We supply machine builders who sell inspection systems for process plants. They need a ready-to-fly inspection quadcopter with a gimbal camera, to which they add their own software and sensors.

1. Volume is 150 a year. It is a mid-priced product.
2. It hovers for 20 minutes without payload.
3. It carries a further 0.5 kg sensor box, up to 80 x 100 x 50 mm. With that on board, full thrust is at least twice the weight.
4. It measures no more than 1,300 mm diagonally over the rotor tips, so that it can work between pipe racks.
5. It travels in a case of 650 x 650 x 420 mm inside, with nothing taken off.
6. The zoom camera is given: body 38 x 30 x 34 mm, 57 mm long with its 26 mm lens. It must pan 120 degrees each way, tilt from level to straight down, and keep the horizon level in a 30 degree bank.
7. On flat ground the camera unit stays 50 mm clear of the floor, however it hangs.
8. The laser scanner is given: 60 mm square and 60 mm high, four M3 on a 44 mm square, optics 50 mm above its base. Its level scan must see all round.
9. The computer is given: 70 x 110 x 44 mm under a flange with M3 holes at 70 x 132 mm.
10. It survives a landing at 1 m/s with full payload.
11. The battery is changed by hand, without tools.
12. One button on the craft and one radio command each stop all rotors.
13. It works indoors and in dry weather.

The maker is a machine shop that also assembles. It doesn't work carbon fibre, and tooling money is limited to small, simple moulds and dies.

## Design

**What the span and the case decide**

Two size limits pull against each other: large rotors for hover time, and a 650 mm case. With 50 mm between neighbouring discs, a 1,300 mm diagonal allows rotors of about 509 mm. I take 456 mm on a 720 mm wheelbase. That measures 1,176 mm over the tips, and the closest discs clear by about 50 mm.

Fixed propellers can't travel in the case. However craft and propellers are turned, they need more than 700 mm. Folding arms would solve that, but they put four joints in the path of thrust and landing loads. I fold the blades instead. Turned inward along rigid arms, they leave a square of about 570 mm.

**Mass and lift**

My mass estimate is 4.3 kg. Without carbon fibre, the plates are phenolic laminate and the tubes aluminium, which could bring the craft to about 4.9 kg. I size on that, so 5.4 kg with payload.

Each rotor gives 31 N at 25 A, by estimate. Four give 124 N against 53 N of weight, a ratio of 2.3. The motors are bought 340 rpm/V outrunners that drive directly; a belt would only add parts. At 25 A such a motor makes 60 / (2π x 340) x 25 = 0.7 N m, its peak. Hover at full load needs 13.2 / 31 of that, 0.3 N m, against 0.5 rated.

Yaw is the weak axis of a quadcopter, so each motor leans 3 degrees about its arm. At full thrust this adds 31 x sin 3° x 0.36 = 0.58 N m to the motor's own 0.7, for a seventh of a per cent of lift.

The battery is a 22.2 V, 10 Ah pack: 222 Wh. Hover takes an estimated 560 W, which gives 24 minutes to empty. It can deliver 150 A, and the four motors take 100 A.

**Landing sets the structure**

At 1 m/s, 5.4 kg brings 2.7 J. The skid ends and leaning legs together have an estimated stiffness of 465 N/mm, so the peak force is √(2 x 465 x 2,700) = 1.6 kN, or 30 g. Each skid end takes 400 N at 125 mm from its tee. In an 18 x 1 mm tube (section modulus 215 mm³) that makes about 230 MPa, and the legs see about the same at their sockets. This calls for 7075-T6, at about half its yield.

The same jolt governs the arms. About 0.27 kg at the end becomes 80 N, more than the thrust. Over 233 mm to the outer clamp, a 25 x 1 mm tube sees 43 MPa. Full thrust bends it by only 0.34 mm.

Arms and battery share the space between two 3 mm plates, 33 mm apart. Two milled clamps hold each arm. A cross pin in the inner one sets its length and its 3 degrees of roll. A cast pod, bonded and pinned to the tube, carries the motor above and its speed controller below. The leads run inside the arm.

**A pack that leaves by the tail**

A battery on the deck would be easy to reach, but it would take the place of scanner and radio. I slide a flat pack, 76 x 210 x 30 mm, between the plates from the tail. Six posts guide it with 0.5 mm a side, and a printed dock centres its nose on the power socket. That socket floats by 0.5 mm, and the dock takes the push, not a solder joint. A captive thumb screw holds the pack, and its handle pulls it out. Behind the centre, it balances camera and nose.

**The camera ball**

A one-sided arm would be lighter, but the small bearings of its motor would carry the whole camera overhung. A two-sided fork holds it between motor and bearing. Across the pitch axis I need half the camera, 15 mm, then 4 mm for leads, a 3 mm cradle wall and a 20 mm motor: 42 mm each side. This gives an 82 mm ball between fork faces 84 mm apart. Hollow dowels centre motor and idler in two holes that are reamed in line.

All three axes use the same bought hollow-shaft motor, rated at 0.05 N m. A 0.22 kg ball that is 10 mm out of balance asks for 0.022 N m. The leads pass through the hollow shafts and simply twist. Slip rings would cost more, and nobody asks for endless pan. Stops in the motors guard the leads.

The gimbal hangs from a plate that rests on four silicone balls, in compression. They are matched to ride at 15 to 20 Hz, below the rotors' 60 Hz. The plate is larger than the opening beneath it, so the gimbal can't fall if a ball tears.

**The scanner looks over everything**

The scanner stands on 18 mm posts at the centre of the deck. Its 11 mm lens has its lower edge at 355.5 mm above the floor; the satellite antenna ends at 353.5 mm. The antenna sits on a mast, away from power leads for its compass's sake.

**Making 150 a year**

Plates are routed and tubes sawn. Clamps and hub bars are milled from 6061, and hub straps cut by laser. Pods, leg sockets, yaw arm and fork have hollow, curved shapes; I cast them in A356 by the investment process and machine only their seats and holes. Nose, belly pan, tees, button holder, ball shells and covers are sintered in PA12, which needs no tools. Only four pieces are moulded: two hands of blade in PA6-GF30, a polycarbonate pod cap and a rubber skid cap.

**Assembly and service**

Everything on the lower plate is put in place and plugged while it lies open: power board, dock, data switch, autopilot, arms and nose. The deck closes over it. Legs, tray and gimbal follow. The stop button's lead hangs out of the belly pan until its leg is on; it is then tied to the leg and plugged. The gimbal's links are threaded onto its leads one by one, and each cover closes only when its leads lie in place. Propellers are built and balanced on the bench and go on whole. A hatch with four screws opens over power board and data switch.

**Check against the brief**

- Volume: the processes suit 150 a year. Price: not costed. Tools: four moulds, and four wax dies for the castings; it isn't shown that they are small and simple enough. Both need quotes before release.
- Hover, 20 minutes: to be tested; the estimate leaves a sixth of the charge.
- Payload: the box has 60 mm of height and 94 mm between the strap slots; met. Thrust ratio of 2.3: to be tested.
- Span, 1,176 mm: met.
- Case: about 570 x 570 x 371 mm with blades folded; met.
- Camera: pan 150 degrees each way, tilt 90 up and 120 down, roll 85 each way; met. Straight down with the craft leaning 30 degrees back from the view takes 90 + 30 = 120 degrees of tilt, which a range of 90 would miss. There is nothing to spare beyond that lean, and the leads' extra twist has to be tested. The fixed legs and skids do enter the picture when it looks sideways and down, or aft; the buyer has yet to be asked whether that will do.
- Floor clearance: 64 mm with the fork at its lowest; met.
- Scan: the lens clears the antenna by only 2 mm, which the beam's spread or a slight tilt could use up: to be tested. If they do, the scanner needs longer posts, for which the case has 49 mm.
- Given scanner and computer: M3 holes on a 44 mm square in the deck and at 70 x 132 mm in the tray; met. Given camera: its 34 mm height fits the cradle's 35 mm, but the brief doesn't state its screw holes, so I must ask for them.
- Landing: skids, legs and arms hold a level one by calculation. One skid end touching first is worse, and the leg sockets and printed tees are unproven. So are the laminate plates, into which each leg turns 800 N x 72 mm = 58 N m. All this has to be calculated before release, then tested.
- Battery change: one thumb screw and a handle; met.
- Stops: a button on one skid and a radio kill channel; met only while the autopilot runs, missed if it hangs. Under the belly, the button would lie only 85 mm below the rotors. A holder bonded to the skid puts it about 265 mm below the blades. A hand still has to reach in under them, so the radio is the first choice. Both act through the autopilot; only pulling the pack isolates everything. Both stops must also cut the speed controllers' signals directly, in case the autopilot hangs. That takes a gate in the four signal leads which works without a program. Its circuit, its place and what its own failure would do in flight have to be worked out.
- Dry use: met. The motors are open, so rain is excluded. Indoors, a flow and range sensor under the tail replaces the satellites; how well it holds position is to be tested.

There are two more weaknesses. The loss of one rotor brings the craft down, and without power the gimbal hangs limp, as it has no brakes. The second costs no floor clearance: the 64 mm hold however it hangs. The first stays open. It calls for nobody below, so the manual must have the ground cleared for every flight, and the buyer hasn't yet said whether his customers can do that. If not, the craft needs more rotors or a parachute.

The model that follows doesn't have this gate for the signals yet, which holds up its release.

design.py (build123d, millimetres) builds the pieces and their assembly, and ends with product, the parts list, where each made piece names the folder of its shop programs. Its other words: bodies: what moves as one, the first standing still; joins: how the copies of a body hold; joints: a tree, each at 0 in the pose drawn; holds_by: the pair that keeps a setting, or hand, or load; flexible: thin and springy; cables: drawn only; order: each copy with the way it comes from, and how far; show: about six seconds of the product at work; yearly: how many are made in a year; spec: the ratings, loads, sizes and flows of such a product; drives: what moves each axis; tools: tool points with their payload; balances: it walks, flies, swims or balances. Part 1 of 4:

FILE: design.py
"""Inspection quadcopter with a scanning lidar and a three-axis ball gimbal. The nose points to -y."""
import functools
import math

from build123d import *


# ---------------------------------------------------------------- threads and fits
PITCH = {2: 0.4, 2.5: 0.45, 3: 0.5, 4: 0.7}
CLEAR = {2: 2.4, 2.5: 2.9, 3: 3.4, 4: 4.5}
PILOT = {2.2: 1.8}  # for thread-forming screws in nylon
PRESS_NUT_HOLE, PRESS_NUT_D, PRESS_NUT_H = 4.2, 5.6, 1.5
BOARD_HOLES = {2.2: 2.4, 2.5: 2.7, 3: 3.2}
CSK_HOLE, CSK_D = 2.2, 4.48  # M2, ISO 10642
LEAD_IN, EDGE = 0.4, 0.5
STOCK = 0.6  # on the faces of castings that are machined
BLEND, SMALL_BLEND = 1.5, 0.6  # in the inside corners of castings

# ---------------------------------------------------------------- centre frame
PLATE = 2
MAIN_PLATE, PLATE_GAP = 3, 33
Z_BELLY = 254
Z_FLOOR = Z_BELLY + MAIN_PLATE
Z_CEILING = Z_FLOOR + PLATE_GAP
Z_DECK = Z_CEILING + MAIN_PLATE
Z_ARM = Z_FLOOR + PLATE_GAP / 2
FRONT_Y, TAIL_Y = -178, 170
PLATE_EDGE = [(47, FRONT_Y), (47, -136), (76, -107), (107, -76), (114, -28), (114, 28), (107, 76), (76, 107), (70, 132), (48, TAIL_Y)]  # outline from above
FRAME_POSTS = [(s * 41.5, y) for y in (20, 95, 152) for s in (-1, 1)]  # they also guide the battery
FLOOR_WINDOWS = [(0, 103, 28, 60), (0, 0, 28, 60), (0, -103, 40, 44)]  # x, y, width, length
DECK_WINDOWS = [(0, 0, 26, 26), (0, 103, 36, 36)]
KEY_HOLE = 6.5  # passes a screw on its driver to the other plate
HATCH_Y, HATCH_W, HATCH_L, HATCH_COVER_W, HATCH_COVER_L = -103, 74, 70, 92, 77  # over the power board and the data switch
HATCH_SCREWS, HATCH_GROMMET = [(x, y) for x in (-42, 42) for y in (-20, 20)], (0, 5)
GROMMET_HOLE, GROMMET_BORE, GROMMET_D, GROMMET_LIP, GROMMET_PANEL = 12, 8, 16, 2, 1.5
FLOOR_GROMMETS = [(-22, -166), (22, -166), (-88, 42)]

# ---------------------------------------------------------------- arms and pods
MOTOR_RADIUS = 360
ARM_ANGLES = (45, 135, 225, 315)
SPINS = (1, -1, 1, -1)  # 1: anticlockwise from above
MOTOR_ROLL = 3  # each motor leans about its arm, so that its thrust helps yaw
TUBE_D, TUBE_WALL, TUBE_ROOT = 25, 1, 80
CLAMP_RADII = (88, 123)
CLAMP_W, CLAMP_T, CLAMP_BOLTS, CLAMP_BORE, CLAMP_THREAD = 37, 8, 31, 25.05, 7
CLAMP_SLIT = 0.4
POD_D, POD_WALL, POD_TOP, POD_BOTTOM = 52, 2, 17, -15
POD_SEAT, POD_DECK, POD_RECESS_D = 12.5, 3.5, 47
SLEEVE_D, SLEEVE_END, SLEEVE_STOP, SLEEVE_BORE, SLEEVE_WAY = 28.5, -56, -27, 25.2, 17
PIN_D, PIN_L, PIN_X, PIN_BOSS_D = 3, 30, -44, 7
TUBE_L = MOTOR_RADIUS + SLEEVE_STOP - TUBE_ROOT
NOTCH_ANGLES = [s * (52 + 21 * k) for s in (1, -1) for k in range(5)]
NOTCH_H, LIGHT_GAP_ANGLE = 6.5, 38
POD_VENT_X, POD_VENT_D = 16.5, 9
POD_BOSSES, POD_BOSS_Z, POD_THREAD = [(0, -19), (0, 19)], 2, 6.5
ESC_T, ESC_POST = 1.6, 12
LIGHT_BOARD_D, LIGHT_BOARD_T = 45, 1
LIGHT_BOARD_Z = POD_BOSS_Z - ESC_T - ESC_POST - LIGHT_BOARD_T
LIGHT_OUTLET, LIGHT_PLUG = (-6, -10), (-6, 10)  # on the speed controller and on the light board
CAP_D, CAP_WALL, CAP_RIM, CAP_BOTTOM, CAP_CORNER, CAP_SEAT = 51.4, 1.5, -15.5, -22.5, 5.5, -14.6  # the rim stays clear of the pod, so that the bosses clamp the light board
CAP_LIP_TOP = POD_BOTTOM + NOTCH_H + 0.5

# ---------------------------------------------------------------- rotor motors and propellers
BELL_D, MOTOR_H, MOTOR_BASE_D, MOTOR_BASE_H = 50, 21.5, 42, 5
STATOR_D, STATOR_TEETH, MAGNETS = 44, 18, 22
MOTOR_PCD, MOTOR_PILOT, SHAFT_D, HUB_PCD = 25, 14, 4, 15
PILOT_BORE, HUB_BORE = MOTOR_PILOT + 0.1, SHAFT_D + 0.05
MOTOR_BEARINGS = (-1, 12.5)
HINGE_R, PROP_R = 22, 228
HUB_D, HUB_T, ROOT_D, STRAP_T, STRAP_KEY_HOLE = 22, 5.5, 12, 2, 6.2
ROOT_BLEND = 0.6  # between a blade's neck and its eye
BUSH_D, BUSH_L, HINGE_HOLE = 5, 10, 5.25  # the blade turns on a bush, which its screw clamps solid between bar and strap
BUSH_SEAT_D, BUSH_SEAT_L = BUSH_D + 0.1, 1.5
WASHER_D, WASHER_BORE, WASHER_T = 10, 5.3, 1  # M5 nylon washer under the root
FRICTION_T, FRICTION_SQUEEZE = 1.5, 0.3  # silicone washer above it: 0.1 N m, six times the blade's weight
STRAP_Z = HUB_T - BUSH_SEAT_L + BUSH_L
ROOT_H = STRAP_Z - HUB_T - WASHER_T - FRICTION_T + FRICTION_SQUEEZE
BLADE_Z = HUB_T + WASHER_T + ROOT_H / 2
PROP_ANGLES = (-80, -12, -75, 45)
FOLD = (-128, 153)  # back to a hub screw, forward to the strap
BLADE_ROWS = [  # radius, leading edge, trailing edge, pitch angle, thickness at the edges, camber
    (24, 5, -5, 0, 3.8, 0.4), (33, 5.5, -6, 6, 3.4, 0.7), (45, 8.2, -11.2, 15, 2.1, 1.8), (62, 11.5, -17, 18, 1.1, 2.5),
    (85, 14, -21, 15, 0.9, 2.6), (115, 14, -22, 12, 0.9, 2.2), (150, 12, -20, 9.5, 0.9, 1.8), (185, 8.5, -16, 8, 0.9, 1.2),
    (208, 4.5, -12.5, 7, 0.9, 0.8), (221, 0.5, -9.5, 6.5, 0.9, 0.4), (PROP_R, -4, -7.5, 6, 0.9, 0.1)]

# ---------------------------------------------------------------- landing gear
LEG_D, LEG_WALL, LEG_LEAN = 18, 1, 16.5
SKID_X, SKID_L, SKID_CAP_D, SKID_CAP_L, SKID_CAP_DEPTH, SKID_CAP_GRIP = 168, 306, 32, 22, 18, 0.8
SKID_Z = SKID_CAP_D / 2
LEG_REACH = (Z_BELLY - SKID_Z) / math.cos(math.radians(LEG_LEAN))
SOCKET_X = SKID_X - LEG_REACH * math.sin(math.radians(LEG_LEAN))
LEG_FOOT, LEG_L = 11, 229
SOCKET_D, SOCKET_L, SOCKET_BORE, SOCKET_FLANGE, SOCKET_BOLT = 24, 32, 18.2, 6, 21
SOCKET_STOP = LEG_REACH - LEG_FOOT - LEG_L
SOCKET_SCREWS = [(x, y) for x in (-19, 10) for y in (-16, 16)]
TEE_L, TEE_H, TEE_SKID_D, TEE_LEG_D, TEE_WEB, TEE_SLIT = 42, 37, 22, 23, 9, 1.5
TEE_BOLTS, TEE_RIM_D, TEE_RIM = [(-15.5, 15.5), (15.5, 15.5)], 25.5, (29, 35)

# ---------------------------------------------------------------- deck equipment
LIDAR_W, LIDAR_BASE_H, LIDAR_HOOD_D, LIDAR_STEP, LIDAR_TOP_D, LIDAR_H, LIDAR_POST = 60, 23.5, 56, 44.5, 50, 60, 18
LIDAR_SCAN = 50  # laser and lens lie side by side and look over the antenna
LIDAR_HOLES = [(x, y) for x in (-22, 22) for y in (-22, 22)]
MAST_AT, MAST_D, MAST_H, MAST_BORE, MAST_FOOT_D, MAST_FOOT_H, MAST_PCD, MAST_PILOT = (-81, 35), 13, 41, 8.5, 24, 4, 18.5, 11.2  # the antenna stands outside the rotor discs; the bore passes its plug
MAST_SPIGOT_D, MAST_SPIGOT_L, MAST_SEAT_D, MAST_SEAT_L = MAST_PILOT - 0.2, 1.8, 9, 11
MAST_SCREW_ANGLES, MAST_LOCK_Z = (90, 200, 340), MAST_H - 5  # the uneven foot screws and a countersunk cross screw keep the compass facing forward
ANTENNA_D, ANTENNA_H, ANTENNA_STUB_D, ANTENNA_STUB_L, ANTENNA_THREAD, ANTENNA_SOCKET = 69, 19.5, MAST_SEAT_D - 0.1, MAST_SEAT_L - 1, 5, 3
RADIO_Y, RADIO_W, RADIO_L, RADIO_H = 103, 70, 62, 13
RADIO_HOLES = [(x, y) for x in (-28, 28) for y in (-24, 24)]
SMA_D, SMA_PITCH, SMA_L, SMA_PLUG_L, SMA_AT = 6.35, 0.706, 5, 11, (20, 6.5)  # SMA, 1/4-36; y and z on the radio's side
AERIAL_AT, AERIAL_D, AERIAL_L, AERIAL_STUD, AERIAL_HOLE = (56, RADIO_Y + SMA_AT[0]), 9, 45, 8, 6.5  # it hangs under the tail
DECK_PLUG_AT = (-14, -44)
DAMPER_D, DAMPER_GAP, DAMPER_NECK = 13, 12, 7
SENSOR_Y, SENSOR_STOP, SENSOR_STOPS = -160, 10, [(0, -10), (0, 10)]  # a damped mount for a further sensor; two posts limit its travel
SENSOR_DAMPERS = [(x, y) for x in (-27, 27) for y in (-11, 11)]
SENSOR_HOLES = [(x, y) for x in (-15, 15) for y in (-10, 10)]
Z_SENSOR_PLATE = Z_DECK + DAMPER_GAP
PILOT_Y, PILOT_W, PILOT_L, PILOT_H = -159, 54, 32, 15
PILOT_POST, PILOT_POSTS = 12, [(0, 10), (-9, -12), (9, -12)]  # it stands rigidly on the lower plate, and damps its inertial units itself
Z_PILOT = Z_FLOOR + PILOT_POST
SWITCH_Y, SWITCH_W, SWITCH_L, SWITCH_H, SWITCH_POST, SWITCH_ROW = -126, 70, 24, 6, 12, 6  # on two posts over the power board, sockets up
SWITCH_PORTS = {name: 8 * k - 20 for k, name in enumerate(("computer", "zoom camera", "nose camera", "lidar", "radio", "autopilot"))}
SWITCH_INLET = (-24, -5)  # its 5 V socket

# ---------------------------------------------------------------- supply
BATTERY_W, BATTERY_L, BATTERY_H, BATTERY_FRONT = 76, 210, 30, -55
BATTERY_SCREW_Y, BATTERY_SCREW_D, BATTERY_SCREW_H, BATTERY_SCREW_L, BATTERY_SCREW_LIFT = 162, 7, 17, 8, 5.5  # a captive panel screw, which its spring lifts clear of the pack
RETAINER_H, RETAINER_HOLE, RETAINER_FLOAT, BATTERY_SCREW_NECK = 7, 6, 0.4, 2.9  # the screw floats to find the pack's insert
LUG_TOP, LUG_BOTTOM, LUG_RAMP = PLATE_GAP - 0.4, 22, 1.5  # the lug slides in with play; the screw then draws it up to the top plate
HANDLE_W, HANDLE_L, HANDLE_BAR, HANDLE_Z = 62, 42, 7, (9, 15)  # a loop for two fingers behind the plates
DOCK_WALL, DOCK_CHEEK, DOCK_L, DOCK_FUNNEL, DOCK_RAMP, DOCK_LIP_W = 2.5, 3, 19, 7, 1.8, 12
DOCK_PLAY, DOCK_HEADROOM, DOCK_POSTS = 0.2, 0.3, [(-30, -5), (30, -5)]
INLET_Z, INLET_BODY, INLET_NOSE, INLET_FLANGE = 21, (24, 12, 9.5), (22, 10, 9), (32, 23, 2)  # width, height and length of the battery's socket
INLET_FLANGE_Y, INLET_FLOAT, INLET_FUNNEL = -5, 0.5, 1
POWER_Y, POWER_W, POWER_L, BOARD_T, POWER_SPACER = -103, 72, 70, 1.6, 3
POWER_HOLES = [(x, y) for x in (-31.5, 31.5) for y in (-30.5, 30.5)]
Z_POWER = Z_FLOOR + POWER_SPACER
INLET_PADS, INLET_PAD_HOLE, INLET_LEAD_D = [(-7, 22), (7, 22)], 4.4, 5.2  # minus and plus, for 6 mm2 leads
XT30_AT, XT30_PITCH, XT30_H = [(14, 2), (-14, 2), (-27, 2), (27, 2)], 5, 15  # in the order of the arms
POWER_FRONT_PLUGS = {"left lamp": -22, "gimbal": -11, "autopilot": 9, "right lamp": 22}
POWER_TOP_PLUGS, POWER_SIDE_PLUG = {"lidar": (-18, 27), "radio": (18, 27)}, -8

# ---------------------------------------------------------------- nose and belly
NOSE_Z, NOSE_DEPTH, NOSE_WALL, NOSE_BACK_T = 265.5, 26, 2, 2.5
NOSE_ROWS = [  # depth, width, height, height of the middle, rise of the brow
    (0, 123, 46, 1, 5.5), (6.5, 122.4, 45.4, 0.7, 6), (13, 121.4, 44.4, 0.2, 5.6), (19.5, 119.8, 43, -0.3, 3.6), (NOSE_DEPTH, 117.5, 41, -0.7, 0.2)]
NOSE_EDGE = 2
NOSE_SCREWS = [(x, y) for x in (-22, 22) for y in (-14.5, 14.5)]  # the lower heads pass under the lower plate
NOSE_COLUMN_X, NOSE_COLUMN_BACK = 40, 8
NOSE_LEAD_HOLES = [(-31, -1), (0, -1), (31, -1)]
LAMP_X, LAMP_D, LAMP_Z = 40.5, 22, 22.5
LAMP_HOLES = [(-7.8, 0), (7.8, 0)]
HOOD_D, HOOD_L, LENS_D, NOSE_CAMERA_Z = 17.5, 9, 14, 10
NOSE_CAMERA_HOLES = [(-10.5, -10.5), (10.5, 10.5)]
PAN_RIM, PAN_FOOT = (-4, 108, 124, 14), (-33, 64, 58, 8)  # y of the middle, width, length, corner radius
PAN_SKIRT, PAN_H, PAN_WALL, PAN_SEAT = 6, 25, 1.5, 5
PAN_SCREWS = [(x, y) for x in (-46, 46) for y in (-35, 35)]
FLOW_Y, FLOW_H, FLOW_EYES = 158, 7, [(-6, 0), (6, 0)]  # under the tail, where it sees the ground for 24 degrees all round
RECEIVER_Y = -20
BUTTON_AT, BUTTON_D, BUTTON_PITCH, BUTTON_L, BUTTON_TRAVEL = (-34, 20), 12, 0.75, 11, 1.5  # along and above a skid, 265 below the blades
HOLDER_L, HOLDER_FACE, HOLDER_WALL = 20, 8, 4
LEG_LEAD, LEG_TIES = (-10.3, 0, 2), (60, 180)  # the button's lead on the leg's inner side: x, y and diameter; heights of its ties
PAN_LEAD_HOLE, PAN_NOTCH, PAN_SIDE_Y = (22, -8), 4, -24

# ---------------------------------------------------------------- tray and computer
TRAY_POST, TRAY_Y, TRAY_W, TRAY_L = 85, 45, 126, 146
TRAY_POSTS = [(x, y) for x in (-58, 58) for y in (-58, 52)]
TRAY_WINDOWS = [(0, y, 76, 42) for y in (-26, 26)]
TRAY_SLOTS = [(x, y, 6, 24) for x in (-50, 50) for y in (-22, 22)]  # for two 20 mm straps round the payload
Z_TRAY = Z_BELLY - TRAY_POST - PLATE
COMPUTER_W, COMPUTER_L, COMPUTER_H, COMPUTER_FLANGE = 70, 110, 44, 4
COMPUTER_HOLES = [(x, y) for x in (-35, 35) for y in (-66, 66)]
COMPUTER_PORTS, COMPUTER_PORT_Z, COMPUTER_PLUG_L = (-32, -16), -12, 14
TRAY_POST_D, TIE_Z, TIE_W, TIE_T = 5, 9, 2.5, 1
TIED_LEADS = [(-6.8, 1.6, 3.4), (-6.8, -1.5, 2.4)]  # supply and data: x and y from the first tray post, diameter
WRAP_D, WRAP_BORE, WRAP_ENDS = 14, 8, ((-84, 33, 229), (-69, -1, 224))

# ---------------------------------------------------------------- gimbal
GIMBAL_Y, GIMBAL_POST = -134, 45
GIMBAL_POSTS = [(x, y) for x in (-35, 35) for y in (-15, 15)]
GIMBAL_DAMPERS = [(x, y) for x in (-36, 36) for y in (-26, 26)]
Z_FIXED_PLATE = Z_BELLY - GIMBAL_POST - PLATE
Z_FLOATING_PLATE = Z_FIXED_PLATE + PLATE + DAMPER_GAP
BOX_W, BOX_L, BOX_H, BOX_WALL, BOX_EDGE, BOX_CORNER, BOX_SPACER, BOX_GAP, BOX_THREAD = 48, 46, 17, 1.5, 4, 3.5, 5, 0.4, 6.5
BOX_SCREWS = [(x, y) for x in (-18.5, 18.5) for y in (-17.5, 17.5)]
BOX_PORT_W, BOX_PORT_H = 28, 11.5
BOX_PLUGS = {"power": -9.2, "commands": -0.3, "video": 8.9}
GIMBAL_BOARD_W, GIMBAL_BOARD_L, GIMBAL_PLUG_R = 44, 42, 10
SERVO_D, SERVO_H, SERVO_BASE_PCD, SERVO_BELL_PCD, SERVO_PLUG_R = 35, 20, 26, 19, 7.6
SERVO_SHAFT, SERVO_BORE = 10, 8.5  # with its liner the bore passes a six-way JST SH plug, 7 x 2.8
SERVO_BEARINGS, SERVO_BEARING_D, SERVO_BEARING_W, SERVO_STUB = (4.5, 13), 15, 3, 1.5
LINER_T, LEAD_PITCH, POST_LINER = 0.4, 1.7, (16.5, 27)  # liners keep the twisting leads off metal edges
BASE_SEAT_D, BASE_SEAT_L, SHAFT_SEAT_D, SHAFT_SEAT_L, HEAD_SEAT_D = SERVO_D + 0.1, 2, SERVO_SHAFT + 0.1, 3, 5
SERVO_WALL, BELL_WALL, LEAD_HOLE = 3.5, 3, 18  # under the screws of a base and of a bell
HOUSING_D, HOUSING_H, HOUSING_SEAT, HOUSING_BORE, HOUSING_ROOM, HOUSING_PCD, HOUSING_THREAD, HOUSING_TAPER = 42, 42, 25, 38, 31, 36.5, 7, 1.5
Z_ROLL, BALL_X = 116, 21
YAW_TURN, ROLL_TURN, PITCH_TURN = 86, -45, -35
YAW_RANGE, ROLL_RANGE, PITCH_UP, PITCH_DOWN = 150, 85, 90, 120  # straight down stays in reach while the craft leans by 30
YAW_HUB_D, YAW_HUB_LOW, YAW_HEADS = 36, 58, 61
YAW_HUB_TOP = Z_FLOATING_PLATE - HOUSING_H + HOUSING_SEAT - SERVO_H - Z_ROLL
SLOPE_AT, SLOPE_ANGLE, SLOPE_W, SLOPE_T, COVER_T = (-17, 62), 35, 17, 8, 1.5
SLOPE_WAY_W, SLOPE_WAY_DEPTH, HUB_WAY_Z = 5.5, 5, 59.7
SLOPE_COVER = (-58.2, -2.4)
SLOPE_SCREWS = [(-10, 5.3), (-44, -5.3)]
POST_BACK, POST_FRONT, POST_WAY, POST_WAY_W = -64, -53, (-62.5, -58.5), 11
CUP_D, CUP_BORE, CUP_ROOM, CUP_BACK, CUP_SEAT = 39, 36, 35, -68.5, -55
CUP_MOUTH = CUP_SEAT + SERVO_H - 0.6
CUP_SCREWS, CUP_THREAD = [(-15.5, 0), (15.5, 0), (0, -15.5)], 5
FORK_BACK = CUP_SEAT + SERVO_H - BALL_X
FORK_BAR, FORK_IN, FORK_OUT, FORK_KNEE, FORK_H, FORK_END_D = 7, 42, 46.5, 28, 22, 39
FORK_WAY_W, FORK_WAY_DEPTH, FORK_SEAT = 4.5, 2.7, 2
FORK_HOLE, DOWEL_SEAT_L, DOWEL_BORE = 19, 2, 17  # hollow dowels centre pitch motor and idler on two holes that are reamed in line
DOWEL_D, DOWEL_L = FORK_HOLE - 0.04, DOWEL_SEAT_L + FORK_OUT - FORK_IN - FORK_WAY_DEPTH
FORK_SCREWS = [(14.5, 0), (0, 14.5), (0, -14.5), (-31, 7), (-31, -7)]  # x, z
BALL_D, BALL_WALL, BALL_BOSS_D, BALL_BOSS_Y, BALL_OPENING, BALL_FACE = 82, 2, 42, 41.3, 37, 37
BALL_SEAM = 0.5  # the shells close on the cradle's ears, not on each other
BALL_RINGS = (24.5, 28.5)
BALL_SCREWS, BALL_EAR = [(y, z) for y in (-14, 14) for z in (-27, 27)], 3
WINDOW_D, WINDOW_T = 30, 1.5
FAN_W, FAN_T, FAN_EAR, FAN_R, FAN_ANGLE, FAN_SCREWS = 20, 6, 5, 32.5, 55, [(-8, -8), (8, 8)]  # under the lens; its air leaves by the gaps round motor and idler
VENTS, VENT_W = [(-5.4, 11), (-1.8, 16), (1.8, 16), (5.4, 11)], 2.2  # place and length
CRADLE_L, CRADLE_IN, CRADLE_WALL = 30, 17.5, 2.5
CRADLE_SIDE = FORK_IN - SERVO_H
BEARING_BORE, BEARING_D, BEARING_W, BEARING_Y = 17, 26, 5, -36  # 6803
BEARING_SEAT, BEARING_SEAT_L = BEARING_D + 0.02, BEARING_W + 1.5  # the floating bearing: the idler gives way by 1 as the ball enters the fork
CRADLE_PILOT = SERVO_SHAFT + 0.05
IDLER_FLANGE, IDLER_BORE, IDLER_SEAT_D, IDLER_COLLAR_D = 4.5, 13, BEARING_BORE + 0.01, BEARING_BORE + 2
CAMERA_W, CAMERA_FRONT, CAMERA_SCREWS = 30, 14, [(8, -7), (8, 7)]
GYRO_W, GYRO_L, GYRO_T, GYRO_Z, GYRO_HOLES, GYRO_PLUG_Y = 30, 17, 1, 23, [(11.5, 5), (-11.5, -5)], 3.5

# ================================================================ features that many pieces share
CENTRE = [(0, 0)]
ALONG_X, ALONG_Y = Plane.YZ, Plane.ZX  # spots are (y, z) and (z, x)
CUT = Mode.SUBTRACT


def ring(d, count, start=0):
    return [(d / 2 * math.cos(a), d / 2 * math.sin(a)) for a in (math.radians(start + 360 * k / count) for k in range(count))]


def shifted(spots, x, y):
    return [(x + u, y + v) for u, v in spots]


def rod(d, a, b, spots=CENTRE, plane=Plane.XY, mode=Mode.ADD):
    with Locations(*[plane.location * Pos(u, v, (a + b) / 2) for u, v in spots]):
        Cylinder(d / 2, abs(b - a), mode=mode)


def bore(d, a, b, spots=CENTRE, plane=Plane.XY):
    rod(d, a, b, spots, plane, CUT)


def cone(d0, a, d1, b, spots=CENTRE, plane=Plane.XY, mode=Mode.ADD):
    low, high = (d0, d1) if a < b else (d1, d0)
    with Locations(*[plane.location * Pos(u, v, (a + b) / 2) for u, v in spots]):
        Cone(low / 2, high / 2, abs(b - a), mode=mode)


def lead_in(d, face, way, size=LEAD_IN, spots=CENTRE, plane=Plane.XY):
    """A chamfer at the mouth of a bore that runs from the face the given way."""
    cone(d + 2 * size, face, d, face + way * size, spots, plane, CUT)


def tapped(d, face, depth, spots=CENTRE, plane=Plane.XY):
    """A blind thread, with its tap drill three pitches deeper."""
    bore(d - PITCH[d], face, face + depth + math.copysign(3 * PITCH[d], depth), spots, plane)
    bore(d, face, face + depth, spots, plane)


def block(x0, x1, y0, y1, z0, z1, mode=Mode.ADD):
    with Locations(((x0 + x1) / 2, (y0 + y1) / 2, (z0 + z1) / 2)):
        Box(abs(x1 - x0), abs(y1 - y0), abs(z1 - z0), mode=mode)


def pad(width, length, radius, z0, z1, at=(0, 0), mode=Mode.ADD):
    with BuildSketch(Plane.XY.offset(z0), mode=Mode.PRIVATE) as outline:
        with Locations(at):
            RectangleRounded(width, length, radius)
    extrude(outline.sketch, z1 - z0, mode=mode)


def prism(points, a, b, plane=Plane.XY, mode=Mode.ADD):
    with BuildSketch(plane.offset(a), mode=Mode.PRIVATE) as outline:
        Polygon(*points, align=None)
    extrude(outline.sketch, b - a, dir=plane.z_dir, mode=mode)


def turned(profile, plane=Plane.XZ, axis=Axis.Z, mode=Mode.ADD):
    """A body of revolution through (radius, height) corners; a third number rounds that corner."""
    with BuildSketch(plane, mode=Mode.PRIVATE) as section:
        Polygon(*[p[:2] for p in profile], align=None)
        for r, z, radius in (p for p in profile if len(p) == 3):
            fillet(section.vertices().sort_by_distance((r, z, 0))[0], radius)
    revolve(section.sketch, axis, mode=mode)


def holes(d, spots):
    with Locations(*spots):
        Circle(d / 2, mode=CUT)


def windows(rows, radius=12):
    for x, y, width, length in rows:
        with Locations((x, y)):
            RectangleRounded(width, length, radius, mode=CUT)


def flat(sketch, thickness):
    with BuildPart() as piece:
        extrude(sketch, thickness)
    return piece.part


# ================================================================ centre frame
CLOSED_HOLES, SLIT_HOLES = ([tuple(Vector(r, side * spin * CLAMP_BOLTS / 2).rotate(Axis.Z, a))[:2] for a, spin in zip(ARM_ANGLES, SPINS) for r in CLAMP_RADII] for side in (1, -1))  # all slits face outboard
CLAMP_HOLES = CLOSED_HOLES + SLIT_HOLES
ALL_POSTS = FRAME_POSTS + shifted(DOCK_POSTS, 0, BATTERY_FRONT)
SWITCH_POSTS, POWER_BOLTS = ([(x, y) for x, y in POWER_HOLES if side * y > 0] for side in (-1, 1))
NOSE_BOLTS = [(s * NOSE_COLUMN_X, FRONT_Y + NOSE_COLUMN_BACK) for s in (-1, 1)]
LEG_HOLES = [(s * (SOCKET_X + x), s * y) for s in (1, -1) for x, y in SOCKET_SCREWS]
MAST_HOLES = [ring(MAST_PCD, 1, angle)[0] for angle in MAST_SCREW_ANGLES]
DECK_SCREWS = LIDAR_HOLES + shifted(RADIO_HOLES, 0, RADIO_Y)


def main_plate_outline():
    with BuildSketch(mode=Mode.PRIVATE) as outline:
        Polygon(*PLATE_EDGE, *[(-x, y) for x, y in reversed(PLATE_EDGE)], align=None)
        fillet(outline.vertices().filter_by(lambda v: v.Y > FRONT_Y + 1), 8)
        fillet(outline.vertices().group_by(Axis.Y)[0], 3)
        holes(CLEAR[3], CLAMP_HOLES + NOSE_BOLTS + ALL_POSTS + LEG_HOLES)
    return outline.sketch


def main_plate(sketch, grommets):
    with BuildPart() as plate:
        extrude(sketch, MAIN_PLATE)
        bore(GROMMET_HOLE, 0, MAIN_PLATE, grommets)
        bore(GROMMET_D + 2, GROMMET_PANEL, MAIN_PLATE, grommets)  # spot-faced to the grommet's groove
    return plate.part


def make_lower_plate():
    with BuildSketch() as plate:
        add(main_plate_outline())
        windows(FLOOR_WINDOWS)
        holes(PRESS_NUT_HOLE, PAN_SCREWS)
        holes(KEY_HOLE, DECK_SCREWS)
        holes(AERIAL_HOLE, [AERIAL_AT])
        holes(CLEAR[3], shifted(PILOT_POSTS, 0, PILOT_Y) + shifted(POWER_HOLES, 0, POWER_Y) + shifted(GIMBAL_POSTS, 0, GIMBAL_Y) + shifted(TRAY_POSTS, 0, TRAY_Y))
    return main_plate(plate.sketch, FLOOR_GROMMETS)


def make_top_plate():
    with BuildSketch() as plate:
        add(main_plate_outline())
        windows(DECK_WINDOWS)
        windows([(0, HATCH_Y, HATCH_W, HATCH_L)], 5)
        holes(PRESS_NUT_HOLE, shifted(HATCH_SCREWS, 0, HATCH_Y))
        holes(CLEAR[3], DECK_SCREWS)
        holes(CLEAR[2.5], shifted(MAST_HOLES, *MAST_AT))
        holes(RETAINER_HOLE, [(0, BATTERY_SCREW_Y)])
        holes(MAST_PILOT, [MAST_AT])
        holes(DAMPER_NECK, shifted(SENSOR_DAMPERS, 0, SENSOR_Y))
    return main_plate(plate.sketch, [AERIAL_AT])


def make_hatch_cover():
    with BuildSketch() as plate:
        RectangleRounded(HATCH_COVER_W, HATCH_COVER_L, 6)
        holes(CLEAR[3], HATCH_SCREWS)
        holes(GROMMET_HOLE, [HATCH_GROMMET])
    return flat(plate.sketch, GROMMET_PANEL)


def make_sensor_plate():
    with BuildSketch() as plate:
        RectangleRounded(2 * SENSOR_DAMPERS[-1][0] + 14, 2 * SENSOR_DAMPERS[-1][1] + 14, 7)
        holes(DAMPER_NECK, SENSOR_DAMPERS)
        holes(CLEAR[3], SENSOR_STOPS + SENSOR_HOLES)
    return flat(plate.sketch, MAIN_PLATE)


def make_tray():
    with BuildSketch() as plate:
        RectangleRounded(TRAY_W, TRAY_L, 6)
        windows(TRAY_WINDOWS)
        windows(TRAY_SLOTS, 2.5)
        holes(CLEAR[3], TRAY_POSTS + COMPUTER_HOLES)
    return flat(plate.sketch, PLATE)


ROOT_PIN = Plane(Pos(0, 0, CLAMP_T / 2) * Rot(0, 0, -MOTOR_ROLL) * ALONG_Y.location)  # it leans toward the slit, and the motor with it


def make_arm_clamp():
    """A slit collar between the plates, with the tube along z and y up. A screw from below shuts the slit; in the inner collar a pin sets the arm's length and roll."""
    half, closed, slit = PLATE_GAP / 2, [(CLAMP_T / 2, -CLAMP_BOLTS / 2)], [(CLAMP_T / 2, CLAMP_BOLTS / 2)]
    with BuildPart() as clamp:
        with BuildSketch():
            Rectangle(CLAMP_W, PLATE_GAP)
            Circle(CLAMP_BORE / 2, mode=CUT)
            Rectangle(CLAMP_W, CLAMP_SLIT, align=(Align.MIN, Align.CENTER), mode=CUT)
        extrude(amount=CLAMP_T)
        lead_in(CLAMP_BORE, CLAMP_T, -1)
        lead_in(CLAMP_BORE, 0, 1)
        for s in (1, -1):
            tapped(3, s * half, -s * CLAMP_THREAD, closed, ALONG_Y)
        bore(CLEAR[3], -half, 0, slit, ALONG_Y)
        bore(3, 0, half, slit, ALONG_Y)
        bore(PIN_D, -PLATE_GAP, PLATE_GAP, plane=ROOT_PIN)
    return clamp.part


def make_mast():
    r, spigot, seat = MAST_D / 2, MAST_SPIGOT_D / 2, MAST_SEAT_D / 2
    with BuildPart() as mast:
        turned([(MAST_BORE / 2, -MAST_SPIGOT_L), (spigot - LEAD_IN, -MAST_SPIGOT_L), (spigot, LEAD_IN - MAST_SPIGOT_L), (spigot, 0), (MAST_FOOT_D / 2, 0), (MAST_FOOT_D / 2, MAST_FOOT_H - EDGE),
                (MAST_FOOT_D / 2 - EDGE, MAST_FOOT_H), (r, MAST_FOOT_H, EDGE), (r, MAST_H), (seat + LEAD_IN, MAST_H), (seat, MAST_H - LEAD_IN), (seat, MAST_H - MAST_SEAT_L), (MAST_BORE / 2, MAST_H - MAST_SEAT_L)])
        bore(2.5, 0, MAST_FOOT_H, MAST_HOLES)
        countersunk(r, -1, [(MAST_LOCK_Z, 0)], ALONG_Y, r)
    return mast.part


def make_battery_dock():
    """Stands on two frame posts. It centres the pack's nose, holds it down and stops it at y = 0; the socket floats in a slot that the top plate closes."""
    side, roof, straight = BATTERY_W / 2 + DOCK_PLAY, BATTERY_H + DOCK_HEADROOM, DOCK_L - DOCK_FUNNEL
    (body_w, body_h, _), (flange_w, flange_h, flange_t) = INLET_BODY, INLET_FLANGE
    out, back, sill = side + DOCK_CHEEK, INLET_FLANGE_Y - DOCK_WALL, INLET_Z - flange_h / 2 - INLET_FLOAT
    with BuildPart() as dock:
        block(-out, out, -DOCK_WALL, 0, 0, PLATE_GAP)
        for s in (1, -1):
            prism([(s * side, 0), (s * side, straight), (s * (side + DOCK_RAMP), DOCK_L), (s * out, DOCK_L), (s * out, 0)], 0, PLATE_GAP)
            prism([(0, roof), (straight, roof), (DOCK_L, roof + DOCK_RAMP), (DOCK_L, PLATE_GAP), (0, PLATE_GAP)], s * (out - DOCK_LIP_W), s * out, ALONG_X)
        for x, y in DOCK_POSTS:
            pad(10, -2 * y, 3, 0, PLATE_GAP, (x, y))
        block(-flange_w / 2 - 3, flange_w / 2 + 3, back, 0, sill - DOCK_WALL, PLATE_GAP)
        block(-flange_w / 2 - INLET_FLOAT, flange_w / 2 + INLET_FLOAT, INLET_FLANGE_Y, INLET_FLANGE_Y + flange_t + 0.4, sill, PLATE_GAP, CUT)
        block(-body_w / 2 - INLET_FLOAT, body_w / 2 + INLET_FLOAT, back, 0, INLET_Z - body_h / 2 - INLET_FLOAT, PLATE_GAP, CUT)
        bore(6.3, 0, PLATE_GAP, DOCK_POSTS)
        lead_in(6.3, 0, 1, spots=DOCK_POSTS)
    return dock.part


def make_belly_pan():
    def shape(inset):
        faces = [Pos(0, y, z) * Face(Wire.make_rect(w - 2 * inset, l - 2 * inset).fillet_2d(r - inset, Wire.make_rect(w - 2 * inset, l - 2 * inset).vertices()))
                 for (y, w, l, r), z in ((PAN_RIM, 0), (PAN_RIM, inset - PAN_SKIRT), (PAN_FOOT, inset - PAN_H))]
        return Solid.make_loft([f.outer_wire() for f in faces], ruled=True)

    with BuildPart() as pan:
        add(shape(0))
        add(shape(PAN_WALL), mode=CUT)
        rod(KEY_HOLE + 2 * PAN_WALL, -PAN_H, 0, PAN_SCREWS)
        add(shape(0), mode=Mode.INTERSECT)
        bore(CLEAR[3], -PAN_SEAT, 0, PAN_SCREWS)
        bore(KEY_HOLE, -PAN_H, -PAN_SEAT, PAN_SCREWS)
        pad(8, PAN_NOTCH, 1, -PAN_NOTCH, 0, (PAN_RIM[1] / 2, PAN_SIDE_Y), CUT)  # for the stop button's lead
        pad(PAN_NOTCH, 8, 1, -PAN_NOTCH, 0, (PAN_LEAD_HOLE[0], PAN_RIM[0] + PAN_RIM[2] / 2), CUT)  # for the flow sensor's lead
        bore(8, PAN_RIM[0] - PAN_RIM[2] / 2 - 1, PAN_RIM[0] - PAN_RIM[2] / 2 + 6, [PAN_LEAD_HOLE[::-1]], ALONG_Y)
    return pan.part


# ================================================================ arms
def tube(d, wall, length, cross_holes=()):
    """Along x from 0; each cross hole has a diameter and a distance from the start."""
    with BuildPart() as piece:
        with BuildSketch(ALONG_X):
            Circle(d / 2)
            Circle(d / 2 - wall, mode=CUT)
        extrude(amount=length)
        for hole, x in cross_holes:
            bore(hole, -d, d, [(x, 0)])
    return piece.part


ARM_PIN_HOLES = [(PIN_D, r - TUBE_ROOT) for r in (CLAMP_RADII[0], MOTOR_RADIUS + PIN_X)]  # in line, for the inner clamp and the pod
LEG_BOLT_HOLE = (3.1, LEG_REACH - SOCKET_BOLT - LEG_FOOT)


def make_arm_tube():
    return tube(TUBE_D, TUBE_WALL, TUBE_L, ARM_PIN_HOLES)


def pod_body(stock=0):
    """The pod as it is cast, about the motor's axis with the sleeve toward -x."""
    room = POD_D - 2 * POD_WALL
    with BuildPart() as pod:
        rod(POD_D, POD_BOTTOM, POD_TOP)
        chamfer(pod.edges().group_by(Axis.Z)[-1], 0.6)
        turned([(0, SLEEVE_END), (SLEEVE_D / 2 - 0.6, SLEEVE_END), (SLEEVE_D / 2, SLEEVE_END + 0.6), (SLEEVE_D / 2, -15), (0, -15)], Plane.YX, Axis.X)
        fillet(pod.edges(Select.NEW), SMALL_BLEND)
        rod(PIN_BOSS_D, -PIN_L / 2, PIN_L / 2, [(PIN_X, 0)])
        turned([(0, POD_BOTTOM), (room / 2, POD_BOTTOM), (room / 2, POD_SEAT - POD_DECK, BLEND), (0, POD_SEAT - POD_DECK)], mode=CUT)
        bore(POD_RECESS_D, POD_SEAT + stock, POD_TOP)
        for x, y in POD_BOSSES:
            pad(7, 9.5, 3.4, POD_BOSS_Z, POD_SEAT - POD_DECK, (x, y + math.copysign(1.25, y)))
        bore(POD_VENT_D, 0, POD_TOP, [(-POD_VENT_X, 0), (POD_VENT_X, 0)])
        bore(SLEEVE_BORE - 2 * stock, SLEEVE_END, SLEEVE_STOP - stock, plane=ALONG_X)
        bore(SLEEVE_WAY, SLEEVE_END, -20, plane=ALONG_X)
        for angle in NOTCH_ANGLES:  # cooling notches
            prism([(-2.4, POD_BOTTOM), (2.4, POD_BOTTOM), (1.2, POD_BOTTOM + NOTCH_H), (-1.2, POD_BOTTOM + NOTCH_H)], room / 2 - 1, POD_D / 2 + 1, Plane(Rot(0, 0, angle) * ALONG_X.location), CUT)
        reach = POD_D * math.tan(math.radians(LIGHT_GAP_ANGLE))
        prism([(0, 0), (POD_D, -reach), (POD_D, reach)], POD_BOTTOM, CAP_LIP_TOP + 0.5, mode=CUT)  # the light shines outward here
    return pod.part


def make_pod():
    with BuildPart() as pod:
        add(pod_body())
        bore(PILOT_BORE, POD_SEAT - POD_DECK, POD_SEAT)
        lead_in(PILOT_BORE, POD_SEAT, -1)
        bore(CLEAR[3], POD_SEAT - POD_DECK, POD_SEAT, ring(MOTOR_PCD, 4, 45))
        tapped(2.5, POD_BOSS_Z, POD_THREAD, POD_BOSSES)
        lead_in(SLEEVE_BORE, SLEEVE_END, 1, plane=ALONG_X)
        bore(PIN_D, -SLEEVE_D, SLEEVE_D, [(PIN_X, 0)])
    return pod.part


def cap_outside():
    r = CAP_D / 2
    with BuildPart() as solid:
        turned([(0, CAP_BOTTOM), (r - 0.3, CAP_BOTTOM, CAP_CORNER), (r, CAP_RIM), (0, CAP_RIM)])
    return solid.part


def make_pod_cap():
    r = CAP_D / 2
    with BuildPart() as lip:
        turned([(r - CAP_WALL, CAP_RIM), (r, CAP_RIM), (r - 0.15, CAP_LIP_TOP), (r - CAP_WALL + 0.15, CAP_LIP_TOP)])
        reach = POD_D * math.tan(math.radians(LIGHT_GAP_ANGLE - 1))
        with BuildSketch(Plane.XY.offset(CAP_RIM)):
            Polygon((0, 0), (POD_D, -reach), (POD_D, reach), align=None)
        extrude(amount=CAP_LIP_TOP - CAP_RIM, taper=2, mode=Mode.INTERSECT)
    with BuildPart() as cap:
        add(cap_outside())
        turned([(0, CAP_BOTTOM + CAP_WALL), (r - CAP_WALL - 0.24, CAP_BOTTOM + CAP_WALL, CAP_CORNER - CAP_WALL), (r - CAP_WALL, CAP_RIM), (0, CAP_RIM)], mode=CUT)
        add(lip.part)
        cone(7.9, CAP_BOTTOM + CAP_WALL - 0.3, 7.5, LIGHT_BOARD_Z, POD_BOSSES)
        cone(5.3, CAP_BOTTOM, 5, CAP_SEAT, POD_BOSSES, mode=CUT)
        bore(CLEAR[2.5], CAP_SEAT, LIGHT_BOARD_Z, POD_BOSSES)
    return cap.part


def make_light_board():
    with BuildSketch() as board:
        Circle(LIGHT_BOARD_D / 2)
        holes(BOARD_HOLES[2.5], POD_BOSSES)
    return flat(board.sketch, LIGHT_BOARD_T)


# ================================================================ propellers
HINGES = [(HINGE_R, 0), (-HINGE_R, 0)]


def hub_bar_outline():
    lean = math.asin((HUB_D - ROOT_D) / 2 / HINGE_R)
    corners = [(HUB_D / 2 * math.sin(lean), HUB_D / 2 * math.cos(lean)), (HINGE_R + ROOT_D / 2 * math.sin(lean), ROOT_D / 2 * math.cos(lean))]
    with BuildSketch(mode=Mode.PRIVATE) as bar:
        Circle(HUB_D / 2)
        with Locations(*HINGES):
            Circle(ROOT_D / 2)
        for s in (1, -1):
            Polygon(*[(s * x, -s * y) for x, y in corners], *[(s * x, s * y) for x, y in reversed(corners)], align=None)
    return bar.sketch


def make_hub_bar():
    with BuildPart() as bar:
        extrude(hub_bar_outline(), HUB_T)
        bore(HUB_BORE, 0, HUB_T)
        bore(CLEAR[3], 0, HUB_T, ring(HUB_PCD, 4))
        bore(3, 0, HUB_T, HINGES)
        bore(BUSH_SEAT_D, HUB_T - BUSH_SEAT_L, HUB_T, HINGES)
    return bar.part


def make_hub_strap():
    with BuildSketch() as strap:
        SlotCenterToCenter(2 * HINGE_R, ROOT_D)
        holes(3.2, HINGES)
        holes(STRAP_KEY_HOLE, ring(HUB_PCD, 4))  # they pass the hub screws, so a propeller goes on and off whole
    return flat(strap.sketch, STRAP_T)


def blade_section(radius, lead, trail, angle, edge, camber):
    """A flat-bottomed aerofoil across the blade, with the hinge at x = 0."""
    at = lambda part, lift: Vector(radius - HINGE_R, y := lead + (trail - lead) * part, y * math.tan(math.radians(angle)) + lift)
    back = [at(part, edge / 2 + camber * rise) for part, rise in ((0, 0), (0.1, 0.62), (0.33, 1), (0.65, 0.68), (1, 0))]
    corners = [back[-1], at(1, -edge / 2), at(0, -edge / 2), back[0]]
    return Wire([Edge.make_spline(back, parameters=[0, 0.1, 0.33, 0.65, 1]), *(Edge.make_line(a, b) for a, b in zip(corners, corners[1:]))])


@functools.cache
def make_blade_ccw():
    with BuildPart() as blade:
        for s in (1, -1):
            cone(ROOT_D, 0, ROOT_D - 0.2, s * ROOT_H / 2)
        add(Solid.make_loft([blade_section(*row) for row in BLADE_ROWS]))
        fillet(blade.edges(Select.NEW), ROOT_BLEND)
        bore(HINGE_HOLE, -ROOT_H, ROOT_H)
    return blade.part


def make_blade_cw():
    with BuildPart() as blade:
        add(mirror(make_blade_ccw(), Plane.XZ, mode=Mode.PRIVATE))
    return blade.part


# ================================================================ landing gear
LEG_AXIS = Plane(Rot(0, -LEG_LEAN, 0))
ACROSS_LEG = Plane(LEG_AXIS.location * ALONG_Y.location)


def socket_body(stock=0):
    """The leg socket as it is cast; the leg's axis meets the plate at the origin."""
    x0, x1 = SOCKET_SCREWS[0][0] - 5, SOCKET_SCREWS[-1][0] + 5
    heel = LEG_AXIS.from_local_coords((1 - SOCKET_D / 2, 0, 2 - SOCKET_L))
    with BuildPart() as socket:
        rod(SOCKET_D, -SOCKET_L, 0, plane=LEG_AXIS)
        block(-30, 30, -30, 30, -1, 10, CUT)
        pad(x1 - x0, 2 * SOCKET_SCREWS[-1][1] + 10, 5, -SOCKET_FLANGE, stock, ((x0 + x1) / 2, 0))
        fillet(socket.edges(Select.NEW), BLEND)
        prism([(x0 + 1, -1), (x0 + 1, -SOCKET_FLANGE - 2), (heel.X, heel.Z), (0, -1)], -2.5, 2.5, Plane.XZ)  # gusset
        fillet(socket.edges(Select.NEW).filter_by(lambda e: abs(e.center().Y) > 2.4), SMALL_BLEND)
        rod(8, -SOCKET_D / 2 - 0.5, SOCKET_D / 2 + 0.5, [(-SOCKET_BOLT, 0)], ACROSS_LEG)  # seats of the cross bolt
        bore(SOCKET_BORE - 2 * stock, -SOCKET_L, -SOCKET_STOP - stock, plane=LEG_AXIS)
    return socket.part


def make_leg_socket():
    with BuildPart() as socket:
        add(socket_body())
        lead_in(SOCKET_BORE, -SOCKET_L, 1, plane=LEG_AXIS)
        bore(CLEAR[3], -SOCKET_FLANGE, 0, SOCKET_SCREWS)
        bore(LEG_BOLT_HOLE[0], -SOCKET_D, SOCKET_D, [(-SOCKET_BOLT, 0)], ACROSS_LEG)
    return socket.part


def make_leg():
    return tube(LEG_D, LEG_WALL, LEG_L, [LEG_BOLT_HOLE])


def make_skid():
    return tube(LEG_D, LEG_WALL, SKID_L)


def make_tee():
    """The skid runs along y and the leg up z; two bolts close the slit on both."""
    with BuildPart() as tee:
        rod(TEE_SKID_D, -TEE_L / 2, TEE_L / 2, plane=ALONG_Y)
        rod(TEE_LEG_D, 3.5, TEE_H)
        rod(TEE_RIM_D, *TEE_RIM)
        with BuildSketch(ALONG_X) as web:
            Polygon((-TEE_L / 2 + 1, 5), (TEE_L / 2 - 1, 5), (TEE_L / 2 - 1, 19), (9, TEE_H - 3), (-9, TEE_H - 3), (-TEE_L / 2 + 1, 19), align=None)
            fillet(web.vertices().group_by(Axis.Y)[1], 5)
        extrude(amount=TEE_WEB / 2, both=True)
        bore(LEG_D, -TEE_L / 2, TEE_L / 2, plane=ALONG_Y)
        bore(LEG_D, LEG_FOOT, TEE_H)
        lead_in(LEG_D, TEE_H, -1, 0.6)
        for s in (1, -1):
            lead_in(LEG_D, s * TEE_L / 2, -s, 0.6, plane=ALONG_Y)
        block(-TEE_SLIT / 2, TEE_SLIT / 2, -TEE_L, TEE_L, 0, TEE_H, CUT)
        bore(CLEAR[3], -TEE_WEB, TEE_WEB, TEE_BOLTS, ALONG_X)
    return tee.part


def make_button_holder():
    """A ring that is bonded to the skid, with the stop button's panel above it; axes as in the tee."""
    half, back = HOLDER_L / 2, HOLDER_FACE - HOLDER_WALL
    with BuildPart() as holder:
        rod(TEE_SKID_D, -half, half, plane=ALONG_Y)
        block(back, HOLDER_FACE, -half, half, 0, BUTTON_AT[1])
        rod(HOLDER_L, back, HOLDER_FACE, [(0, BUTTON_AT[1])], ALONG_X)
        bore(SOCKET_BORE, -half, half, plane=ALONG_Y)
        bore(BUTTON_D + 0.3, back, HOLDER_FACE, [(0, BUTTON_AT[1])], ALONG_X)
    return holder.part


def make_skid_cap():
    r, grip = SKID_CAP_D / 2, (LEG_D - SKID_CAP_GRIP) / 2
    with BuildPart() as cap:
        turned([(grip + 0.8, 0), (12.6, 0, 0.8), (13, 4.5), (r - 0.1, 4.5, 1.8), (r, SKID_CAP_L / 2), (r - 0.1, 17.5, 1.8), (13, 17.5), (12.4, SKID_CAP_L, 2.2), (0, SKID_CAP_L),
                (0, SKID_CAP_DEPTH), (grip, SKID_CAP_DEPTH), (grip, 0.8)])
    return cap.part


# ================================================================ nose: z points forward, y up
def nose_outline(depth, width, height, middle, brow, inset=0):
    r, half = height / 2 - inset, (width - height) / 2
    at = lambda x, y: Vector(x, middle + y, depth)
    top = Edge.make_spline([at(half * x, r + brow * rise) for x, rise in ((1, 0), (0.75, 0.3), (0.45, 0.9), (0, 1), (-0.45, 0.9), (-0.75, 0.3), (-1, 0))],
                           [Vector(-1, 0, 0)] * 2, parameters=[0, 9.5, 21, 38, 55, 66.5, 76], scale=False)
    return Wire([top, Edge.make_three_point_arc(at(-half, r), at(-half - r, 0), at(-half, -r)), Edge.make_line(at(-half, -r), at(half, -r)),
                 Edge.make_three_point_arc(at(half, -r), at(half + r, 0), at(half, r))])

@functools.cache
def nose_body(inset=0):
    return Solid.make_loft([nose_outline(*row, inset) for row in NOSE_ROWS])


LAMPS = [(-LAMP_X, 0), (LAMP_X, 0)]


def make_nose_shell():
    inside = NOSE_DEPTH - NOSE_WALL
    with BuildPart() as room:
        add(nose_body(NOSE_WALL))
        block(-70, 70, -40, 40, inside, NOSE_DEPTH + 1, CUT)
    with BuildPart() as shell:
        add(nose_body())
        fillet(shell.faces().sort_by(Axis.Z)[-1].edges(), NOSE_EDGE)
        add(room.part, mode=CUT)
        block(-70, 70, -40, 40, -1, NOSE_BACK_T, CUT)
        rod(LAMP_D + 5, LAMP_Z - 5, inside, LAMPS)
        rod(6, NOSE_BACK_T, inside, NOSE_SCREWS)
        rod(5.5, NOSE_CAMERA_Z + BOARD_T, inside, NOSE_CAMERA_HOLES)
        turned([(0, inside), (HOOD_D / 2 + 0.3, inside), (HOOD_D / 2, NOSE_DEPTH + HOOD_L, 0.6), (0, NOSE_DEPTH + HOOD_L)])
        bore(LENS_D + 0.4, inside, NOSE_DEPTH + HOOD_L)
        lead_in(LENS_D + 0.4, inside, 1, 0.6)
        bore(LAMP_D + 0.5, LAMP_Z, NOSE_DEPTH, LAMPS)
        lead_in(LAMP_D + 0.5, NOSE_DEPTH, -1, spots=LAMPS)
        for lamp in LAMPS:
            pad(9.5, 18, 3, LAMP_Z - 5, LAMP_Z, lamp, CUT)
            bore(PILOT[2.2], LAMP_Z - 5, LAMP_Z, shifted(LAMP_HOLES, *lamp))
        bore(PILOT[2.2], NOSE_BACK_T, NOSE_BACK_T + 9, NOSE_SCREWS)
        bore(PILOT[2.2], NOSE_CAMERA_Z, NOSE_CAMERA_Z + 9, NOSE_CAMERA_HOLES)
    return shell.part


def make_nose_back():
    """Closes the shell; its two columns stand between the main plates."""
    low, high = Z_FLOOR - NOSE_Z, Z_CEILING - NOSE_Z
    columns = [(-NOSE_COLUMN_BACK, s * NOSE_COLUMN_X) for s in (-1, 1)]
    with BuildPart() as back:
        add(nose_body())
        block(-70, 70, -40, 40, NOSE_BACK_T, NOSE_DEPTH + 1, CUT)
        for s in (-1, 1):
            block(s * 12, s * 34, -19.7, -18.2, NOSE_BACK_T, NOSE_BACK_T + 2)  # lips that locate the shell
            block(s * NOSE_COLUMN_X - 3, s * NOSE_COLUMN_X + 3, low, 22, -NOSE_COLUMN_BACK, 0)
        rod(9, low, high, columns, ALONG_Y)
        bore(CLEAR[3], low, high, columns, ALONG_Y)
        bore(2.6, 0, NOSE_BACK_T, NOSE_SCREWS)
        bore(7, 0, NOSE_BACK_T, NOSE_LEAD_HOLES)
    return back.part


def make_lamp_board():
    with BuildSketch() as board:
        Circle(LAMP_D / 2)
        holes(BOARD_HOLES[2.2], LAMP_HOLES)
    return flat(board.sketch, BOARD_T)


def make_power_board():
    with BuildSketch() as board:
        RectangleRounded(POWER_W, POWER_L, 4)
        holes(BOARD_HOLES[3], POWER_HOLES)
        holes(INLET_PAD_HOLE, INLET_PADS)
        holes(1.8, [(x + s * XT30_PITCH / 2, y) for x, y in XT30_AT for s in (-1, 1)])
    return flat(board.sketch, BOARD_T)


# ================================================================ gimbal
BASE_HOLES, BELL_HOLES = ring(SERVO_BASE_PCD, 4, 45), ring(SERVO_BELL_PCD, 4, 45)
HOUSING_HOLES = ring(HOUSING_PCD, 4)
DAMPED_W, DAMPED_L = 2 * GIMBAL_DAMPERS[-1][0] + 14, 2 * GIMBAL_DAMPERS[-1][1] + 14


def make_fixed_plate():
    with BuildSketch() as plate:
        RectangleRounded(DAMPED_W, DAMPED_L, 7)
        RectangleRounded(HOUSING_D + 7, HOUSING_D + 7, 5, mode=CUT)  # its corners let a driver reach the box's screws
        holes(DAMPER_NECK, GIMBAL_DAMPERS)
        holes(CLEAR[3], GIMBAL_POSTS)
    return flat(plate.sketch, PLATE)


def make_floating_plate():
    with BuildSketch() as plate:
        Rectangle(BOX_W + 8, DAMPED_L - 14)
        with Locations(*[(0, y) for x, y in GIMBAL_DAMPERS[:2]]):
            SlotOverall(DAMPED_W, 13)
        fillet(plate.vertices().filter_by(lambda v: abs(v.X) < BOX_W / 2 + 5), 3)
        holes(LEAD_HOLE + 6, CENTRE)
        holes(DAMPER_NECK, GIMBAL_DAMPERS)
        holes(CLEAR[2.5], BOX_SCREWS + HOUSING_HOLES)
    return flat(plate.sketch, PLATE)


def box_room():
    """The control box's pocket above the board, round its four corner pads."""
    with BuildSketch(mode=Mode.PRIVATE) as room:
        Rectangle(BOX_W - 2 * BOX_WALL, BOX_L - 2 * BOX_WALL)
        with Locations(*[(x + math.copysign(2, x), y + math.copysign(2, y)) for x, y in BOX_SCREWS]):
            RectangleRounded(10, 10, 3, mode=CUT)
        fillet(room.vertices().filter_by(lambda v: abs(v.X) > BOX_W / 2 - BOX_WALL - 0.1 or abs(v.Y) > BOX_L / 2 - BOX_WALL - 0.1), BOX_CORNER)
    return room.sketch


BOX_PADS = BOX_SPACER + BOARD_T - BOX_GAP


def make_control_box():
    """Open below; its pads clamp the gimbal board onto four spacers, and its rim stays clear of the plate."""
    with BuildPart() as box:
        pad(BOX_W, BOX_L, BOX_EDGE, 0, BOX_H)
        pad(BOX_W - 2 * BOX_WALL, BOX_L - 2 * BOX_WALL, BOX_CORNER, 0, BOX_PADS, mode=CUT)
        extrude(box_room(), BOX_H - BOX_WALL, mode=CUT)
        block(-BOX_PORT_W / 2, BOX_PORT_W / 2, -BOX_L / 2, 2 - BOX_L / 2, 0, BOX_PORT_H, CUT)
        tapped(2.5, BOX_PADS, BOX_THREAD, BOX_SCREWS)
    return box.part


def make_gimbal_board():
    with BuildSketch() as board:
        RectangleRounded(GIMBAL_BOARD_W, GIMBAL_BOARD_L, 2.5)
        holes(BOARD_HOLES[2.5], BOX_SCREWS)
    return flat(board.sketch, BOARD_T)


def make_yaw_housing():
    r, skirt, seat = HOUSING_D / 2, HOUSING_BORE / 2, BASE_SEAT_D / 2
    with BuildPart() as housing:
        turned([(skirt + LEAD_IN, 0), (r - LEAD_IN, 0), (r, LEAD_IN), (r, HOUSING_H), (HOUSING_ROOM / 2, HOUSING_H), (HOUSING_ROOM / 2, HOUSING_SEAT + SERVO_WALL),
                (LEAD_HOLE / 2, HOUSING_SEAT + SERVO_WALL), (LEAD_HOLE / 2, HOUSING_SEAT), (seat, HOUSING_SEAT), (seat, HOUSING_SEAT - BASE_SEAT_L),
                (skirt, HOUSING_SEAT - BASE_SEAT_L - HOUSING_TAPER), (skirt, LEAD_IN)])
        bore(CLEAR[2.5], HOUSING_SEAT, HOUSING_SEAT + SERVO_WALL, BASE_HOLES)
        tapped(2.5, HOUSING_H, -HOUSING_THREAD, HOUSING_HOLES)
    return housing.part


SLOPE = Plane(Pos(SLOPE_AT[0], 0, SLOPE_AT[1]) * Rot(0, -SLOPE_ANGLE, 0))  # the outer face of the yaw arm's cover


def under_slope(x, depth):
    return x, SLOPE_AT[1] + (x - SLOPE_AT[0]) * math.tan(math.radians(SLOPE_ANGLE)) - depth / math.cos(math.radians(SLOPE_ANGLE))


def slope_at_height(z, depth):
    return SLOPE_AT[0] + (z - under_slope(SLOPE_AT[0], depth)[1]) / math.tan(math.radians(SLOPE_ANGLE)), z


def yaw_arm_way():
    """The channel for the leads: along the hub, down the slope and through the post."""
    with BuildPart(mode=Mode.PRIVATE) as way:
        prism([(POST_WAY[0], 14), (POST_WAY[1], 14), under_slope(POST_WAY[1], SLOPE_WAY_DEPTH), slope_at_height(HUB_WAY_Z, SLOPE_WAY_DEPTH), (2.5, HUB_WAY_Z), (2.5, 120), (POST_WAY[0], 120)],
              -SLOPE_WAY_W / 2, SLOPE_WAY_W / 2, Plane.XZ)
        pad(POST_WAY[1] - POST_WAY[0], POST_WAY_W, 1, 14, 120, (sum(POST_WAY) / 2, 0))  # a plug passes here beside two leads
    return way.part
